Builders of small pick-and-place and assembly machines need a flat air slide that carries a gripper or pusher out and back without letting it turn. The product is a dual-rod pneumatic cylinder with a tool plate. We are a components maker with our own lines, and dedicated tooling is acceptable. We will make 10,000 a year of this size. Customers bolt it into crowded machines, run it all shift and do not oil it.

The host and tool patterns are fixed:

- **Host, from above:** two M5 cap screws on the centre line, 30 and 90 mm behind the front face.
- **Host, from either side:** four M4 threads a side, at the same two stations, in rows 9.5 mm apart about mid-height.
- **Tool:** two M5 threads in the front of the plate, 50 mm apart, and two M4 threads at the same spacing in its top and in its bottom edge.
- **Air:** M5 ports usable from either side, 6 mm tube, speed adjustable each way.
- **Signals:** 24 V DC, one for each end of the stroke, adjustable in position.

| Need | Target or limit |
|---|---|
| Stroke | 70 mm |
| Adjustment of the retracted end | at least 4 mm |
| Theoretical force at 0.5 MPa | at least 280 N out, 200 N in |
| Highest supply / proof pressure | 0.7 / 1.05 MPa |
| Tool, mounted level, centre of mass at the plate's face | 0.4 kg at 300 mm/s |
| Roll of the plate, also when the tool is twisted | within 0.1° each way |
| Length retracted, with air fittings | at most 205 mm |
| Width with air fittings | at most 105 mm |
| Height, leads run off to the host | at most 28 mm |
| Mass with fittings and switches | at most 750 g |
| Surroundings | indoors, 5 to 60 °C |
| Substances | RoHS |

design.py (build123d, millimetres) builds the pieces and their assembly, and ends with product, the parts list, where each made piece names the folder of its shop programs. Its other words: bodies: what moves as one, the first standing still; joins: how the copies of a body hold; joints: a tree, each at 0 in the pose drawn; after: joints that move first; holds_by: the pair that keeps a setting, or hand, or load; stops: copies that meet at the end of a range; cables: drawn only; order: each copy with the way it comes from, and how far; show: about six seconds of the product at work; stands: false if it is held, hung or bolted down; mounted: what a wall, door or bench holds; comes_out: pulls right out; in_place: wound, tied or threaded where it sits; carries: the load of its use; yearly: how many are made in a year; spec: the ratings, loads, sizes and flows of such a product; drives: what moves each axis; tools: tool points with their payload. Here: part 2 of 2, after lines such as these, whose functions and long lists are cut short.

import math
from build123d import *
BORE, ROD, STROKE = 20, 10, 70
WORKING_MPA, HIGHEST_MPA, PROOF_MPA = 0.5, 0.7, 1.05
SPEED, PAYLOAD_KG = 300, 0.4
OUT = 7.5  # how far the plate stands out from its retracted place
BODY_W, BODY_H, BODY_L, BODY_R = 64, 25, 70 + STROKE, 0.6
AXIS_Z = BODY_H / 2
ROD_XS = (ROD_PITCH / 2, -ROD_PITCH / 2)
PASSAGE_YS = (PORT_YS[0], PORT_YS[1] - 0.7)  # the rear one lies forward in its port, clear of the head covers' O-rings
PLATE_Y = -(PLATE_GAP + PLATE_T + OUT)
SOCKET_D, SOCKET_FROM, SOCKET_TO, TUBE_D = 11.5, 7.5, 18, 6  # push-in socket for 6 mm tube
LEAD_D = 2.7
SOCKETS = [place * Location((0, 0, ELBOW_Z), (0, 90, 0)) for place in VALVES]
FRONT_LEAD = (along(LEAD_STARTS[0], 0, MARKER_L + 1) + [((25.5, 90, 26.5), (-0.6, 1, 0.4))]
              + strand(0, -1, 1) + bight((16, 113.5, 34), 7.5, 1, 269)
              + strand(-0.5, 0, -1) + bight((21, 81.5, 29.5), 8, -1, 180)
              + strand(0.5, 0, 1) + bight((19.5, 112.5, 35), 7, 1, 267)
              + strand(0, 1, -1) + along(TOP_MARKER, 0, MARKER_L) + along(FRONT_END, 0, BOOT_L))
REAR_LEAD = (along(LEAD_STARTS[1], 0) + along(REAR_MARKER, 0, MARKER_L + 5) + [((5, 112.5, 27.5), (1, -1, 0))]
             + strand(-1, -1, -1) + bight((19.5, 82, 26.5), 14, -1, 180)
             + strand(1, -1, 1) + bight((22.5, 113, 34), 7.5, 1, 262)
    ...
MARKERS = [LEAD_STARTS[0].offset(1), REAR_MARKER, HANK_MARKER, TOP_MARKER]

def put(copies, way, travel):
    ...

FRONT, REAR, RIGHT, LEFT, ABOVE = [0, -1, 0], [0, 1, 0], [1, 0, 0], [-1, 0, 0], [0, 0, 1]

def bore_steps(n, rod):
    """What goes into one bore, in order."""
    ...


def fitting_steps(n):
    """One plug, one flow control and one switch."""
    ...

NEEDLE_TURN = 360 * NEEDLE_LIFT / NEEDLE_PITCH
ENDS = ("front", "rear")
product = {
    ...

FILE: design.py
    "tools": [{"on": "Plate-1", "at": [0, PLATE_Y, AXIS_Z], "payload_kg": PAYLOAD_KG}],
    # Air: 0.05 to 0.7 MPa from the host's five-port valve, by 6 mm tube to each flow control. The rear port extends, the front one retracts.
    # The host's stop button dumps that air; there is no motor, brake, encoder or fan. The host guards the gap behind the plate.
    # Rail: 24 V DC from the host controller's input card, 5 to 40 mA a switch.
    # Front switch: two cores (24 V and input 1) in the first cable, to Connector-1.
    # Rear switch: two cores (24 V and input 2) in the second cable, to Connector-2.
    "cables": [{"d": LEAD_D, "finish": "#9a958a plastic",
                "through": [[f"{end} switch" if k < carried else "frame", list(at), list(way)] for k, (at, way) in enumerate(lead)]}
               for end, lead, carried in zip(ENDS, (FRONT_LEAD, REAR_LEAD), (2, 1))],
    "order": [
        {"put": ["Body-1"]},
        *bore_steps(1, "Bolted rod-1"), *bore_steps(2, "Clamped rod-1"),
        {"group": "stop", "steps": [{"put": ["Stop bolt-1"]}, put(["Stop pad-1"], FRONT, 5), put(["Lock nut-1"], REAR, 20)]},
        put(["@stop"], FRONT, 50),
        put(["Plate-1"], FRONT, 20), put(["Rod screw-1"], FRONT, 25), put(["Set screw-1"], ABOVE, 12),
        put(["Label-1"], ABOVE, 5),
        *fitting_steps(1), *fitting_steps(2),
        {"put": [f"Marker sleeve-{n + 1}" for n in range(len(MARKERS))], "in_place": "threaded"},
        *[put([f"Connector boot-{n}", f"Connector-{n}"], ABOVE, 20) for n in (1, 2)],  # crimped and shrunk onto the leads
        {"put": ["Marker tie-1", "Cable tie-1"], "in_place": "tied"},
    ],
    "show": [
        {"move": {"stroke": -OUT}, "seconds": 0.6}, {"move": {"stroke": STROKE - OUT}, "seconds": 1.5},
        {"move": {"stroke": -OUT}, "seconds": 1.5}, {"move": {"stroke": STROKE - OUT}, "seconds": 1},
        {"move": {"stroke": 0}, "seconds": 1.4},
    ],
    "carries": [{"on": ["Plate-1"], "newtons": round(PAYLOAD_KG * 9.81)}],
    "stands": False, "mounted": ["Body-1"],  # at work, two M5 screws hold it to the host machine
    "spec": {
        "size": [None, BODY_L - PLATE_Y, None],
        "grams": 660,  # 620 bare, and an estimated 40 for the flow controls and switches
        "volts": 24,
        "mates": [["Body-1", "M5"], ["Plate-1", "M5"], ["Plate-1", "M4"]],
        "loads": [{"in": "Body-1", "bar": 10 * PROOF_MPA}],
        "flows": [{"of": "air", "bar": 10 * HIGHEST_MPA, "in": list((socket * Pos(0, 0, SOCKET_TO)).position), "out": [ROD_XS[1] - 8, y, AXIS_Z],
                   "open": {f"{end} throttle": NEEDLE_TURN}, "shut": {f"{end} throttle": -NEEDLE_TURN, f"{end} lock": NEEDLE_TURN}}
                  for socket, end, y in zip(SOCKETS, ENDS, PASSAGE_YS)],
    },
}
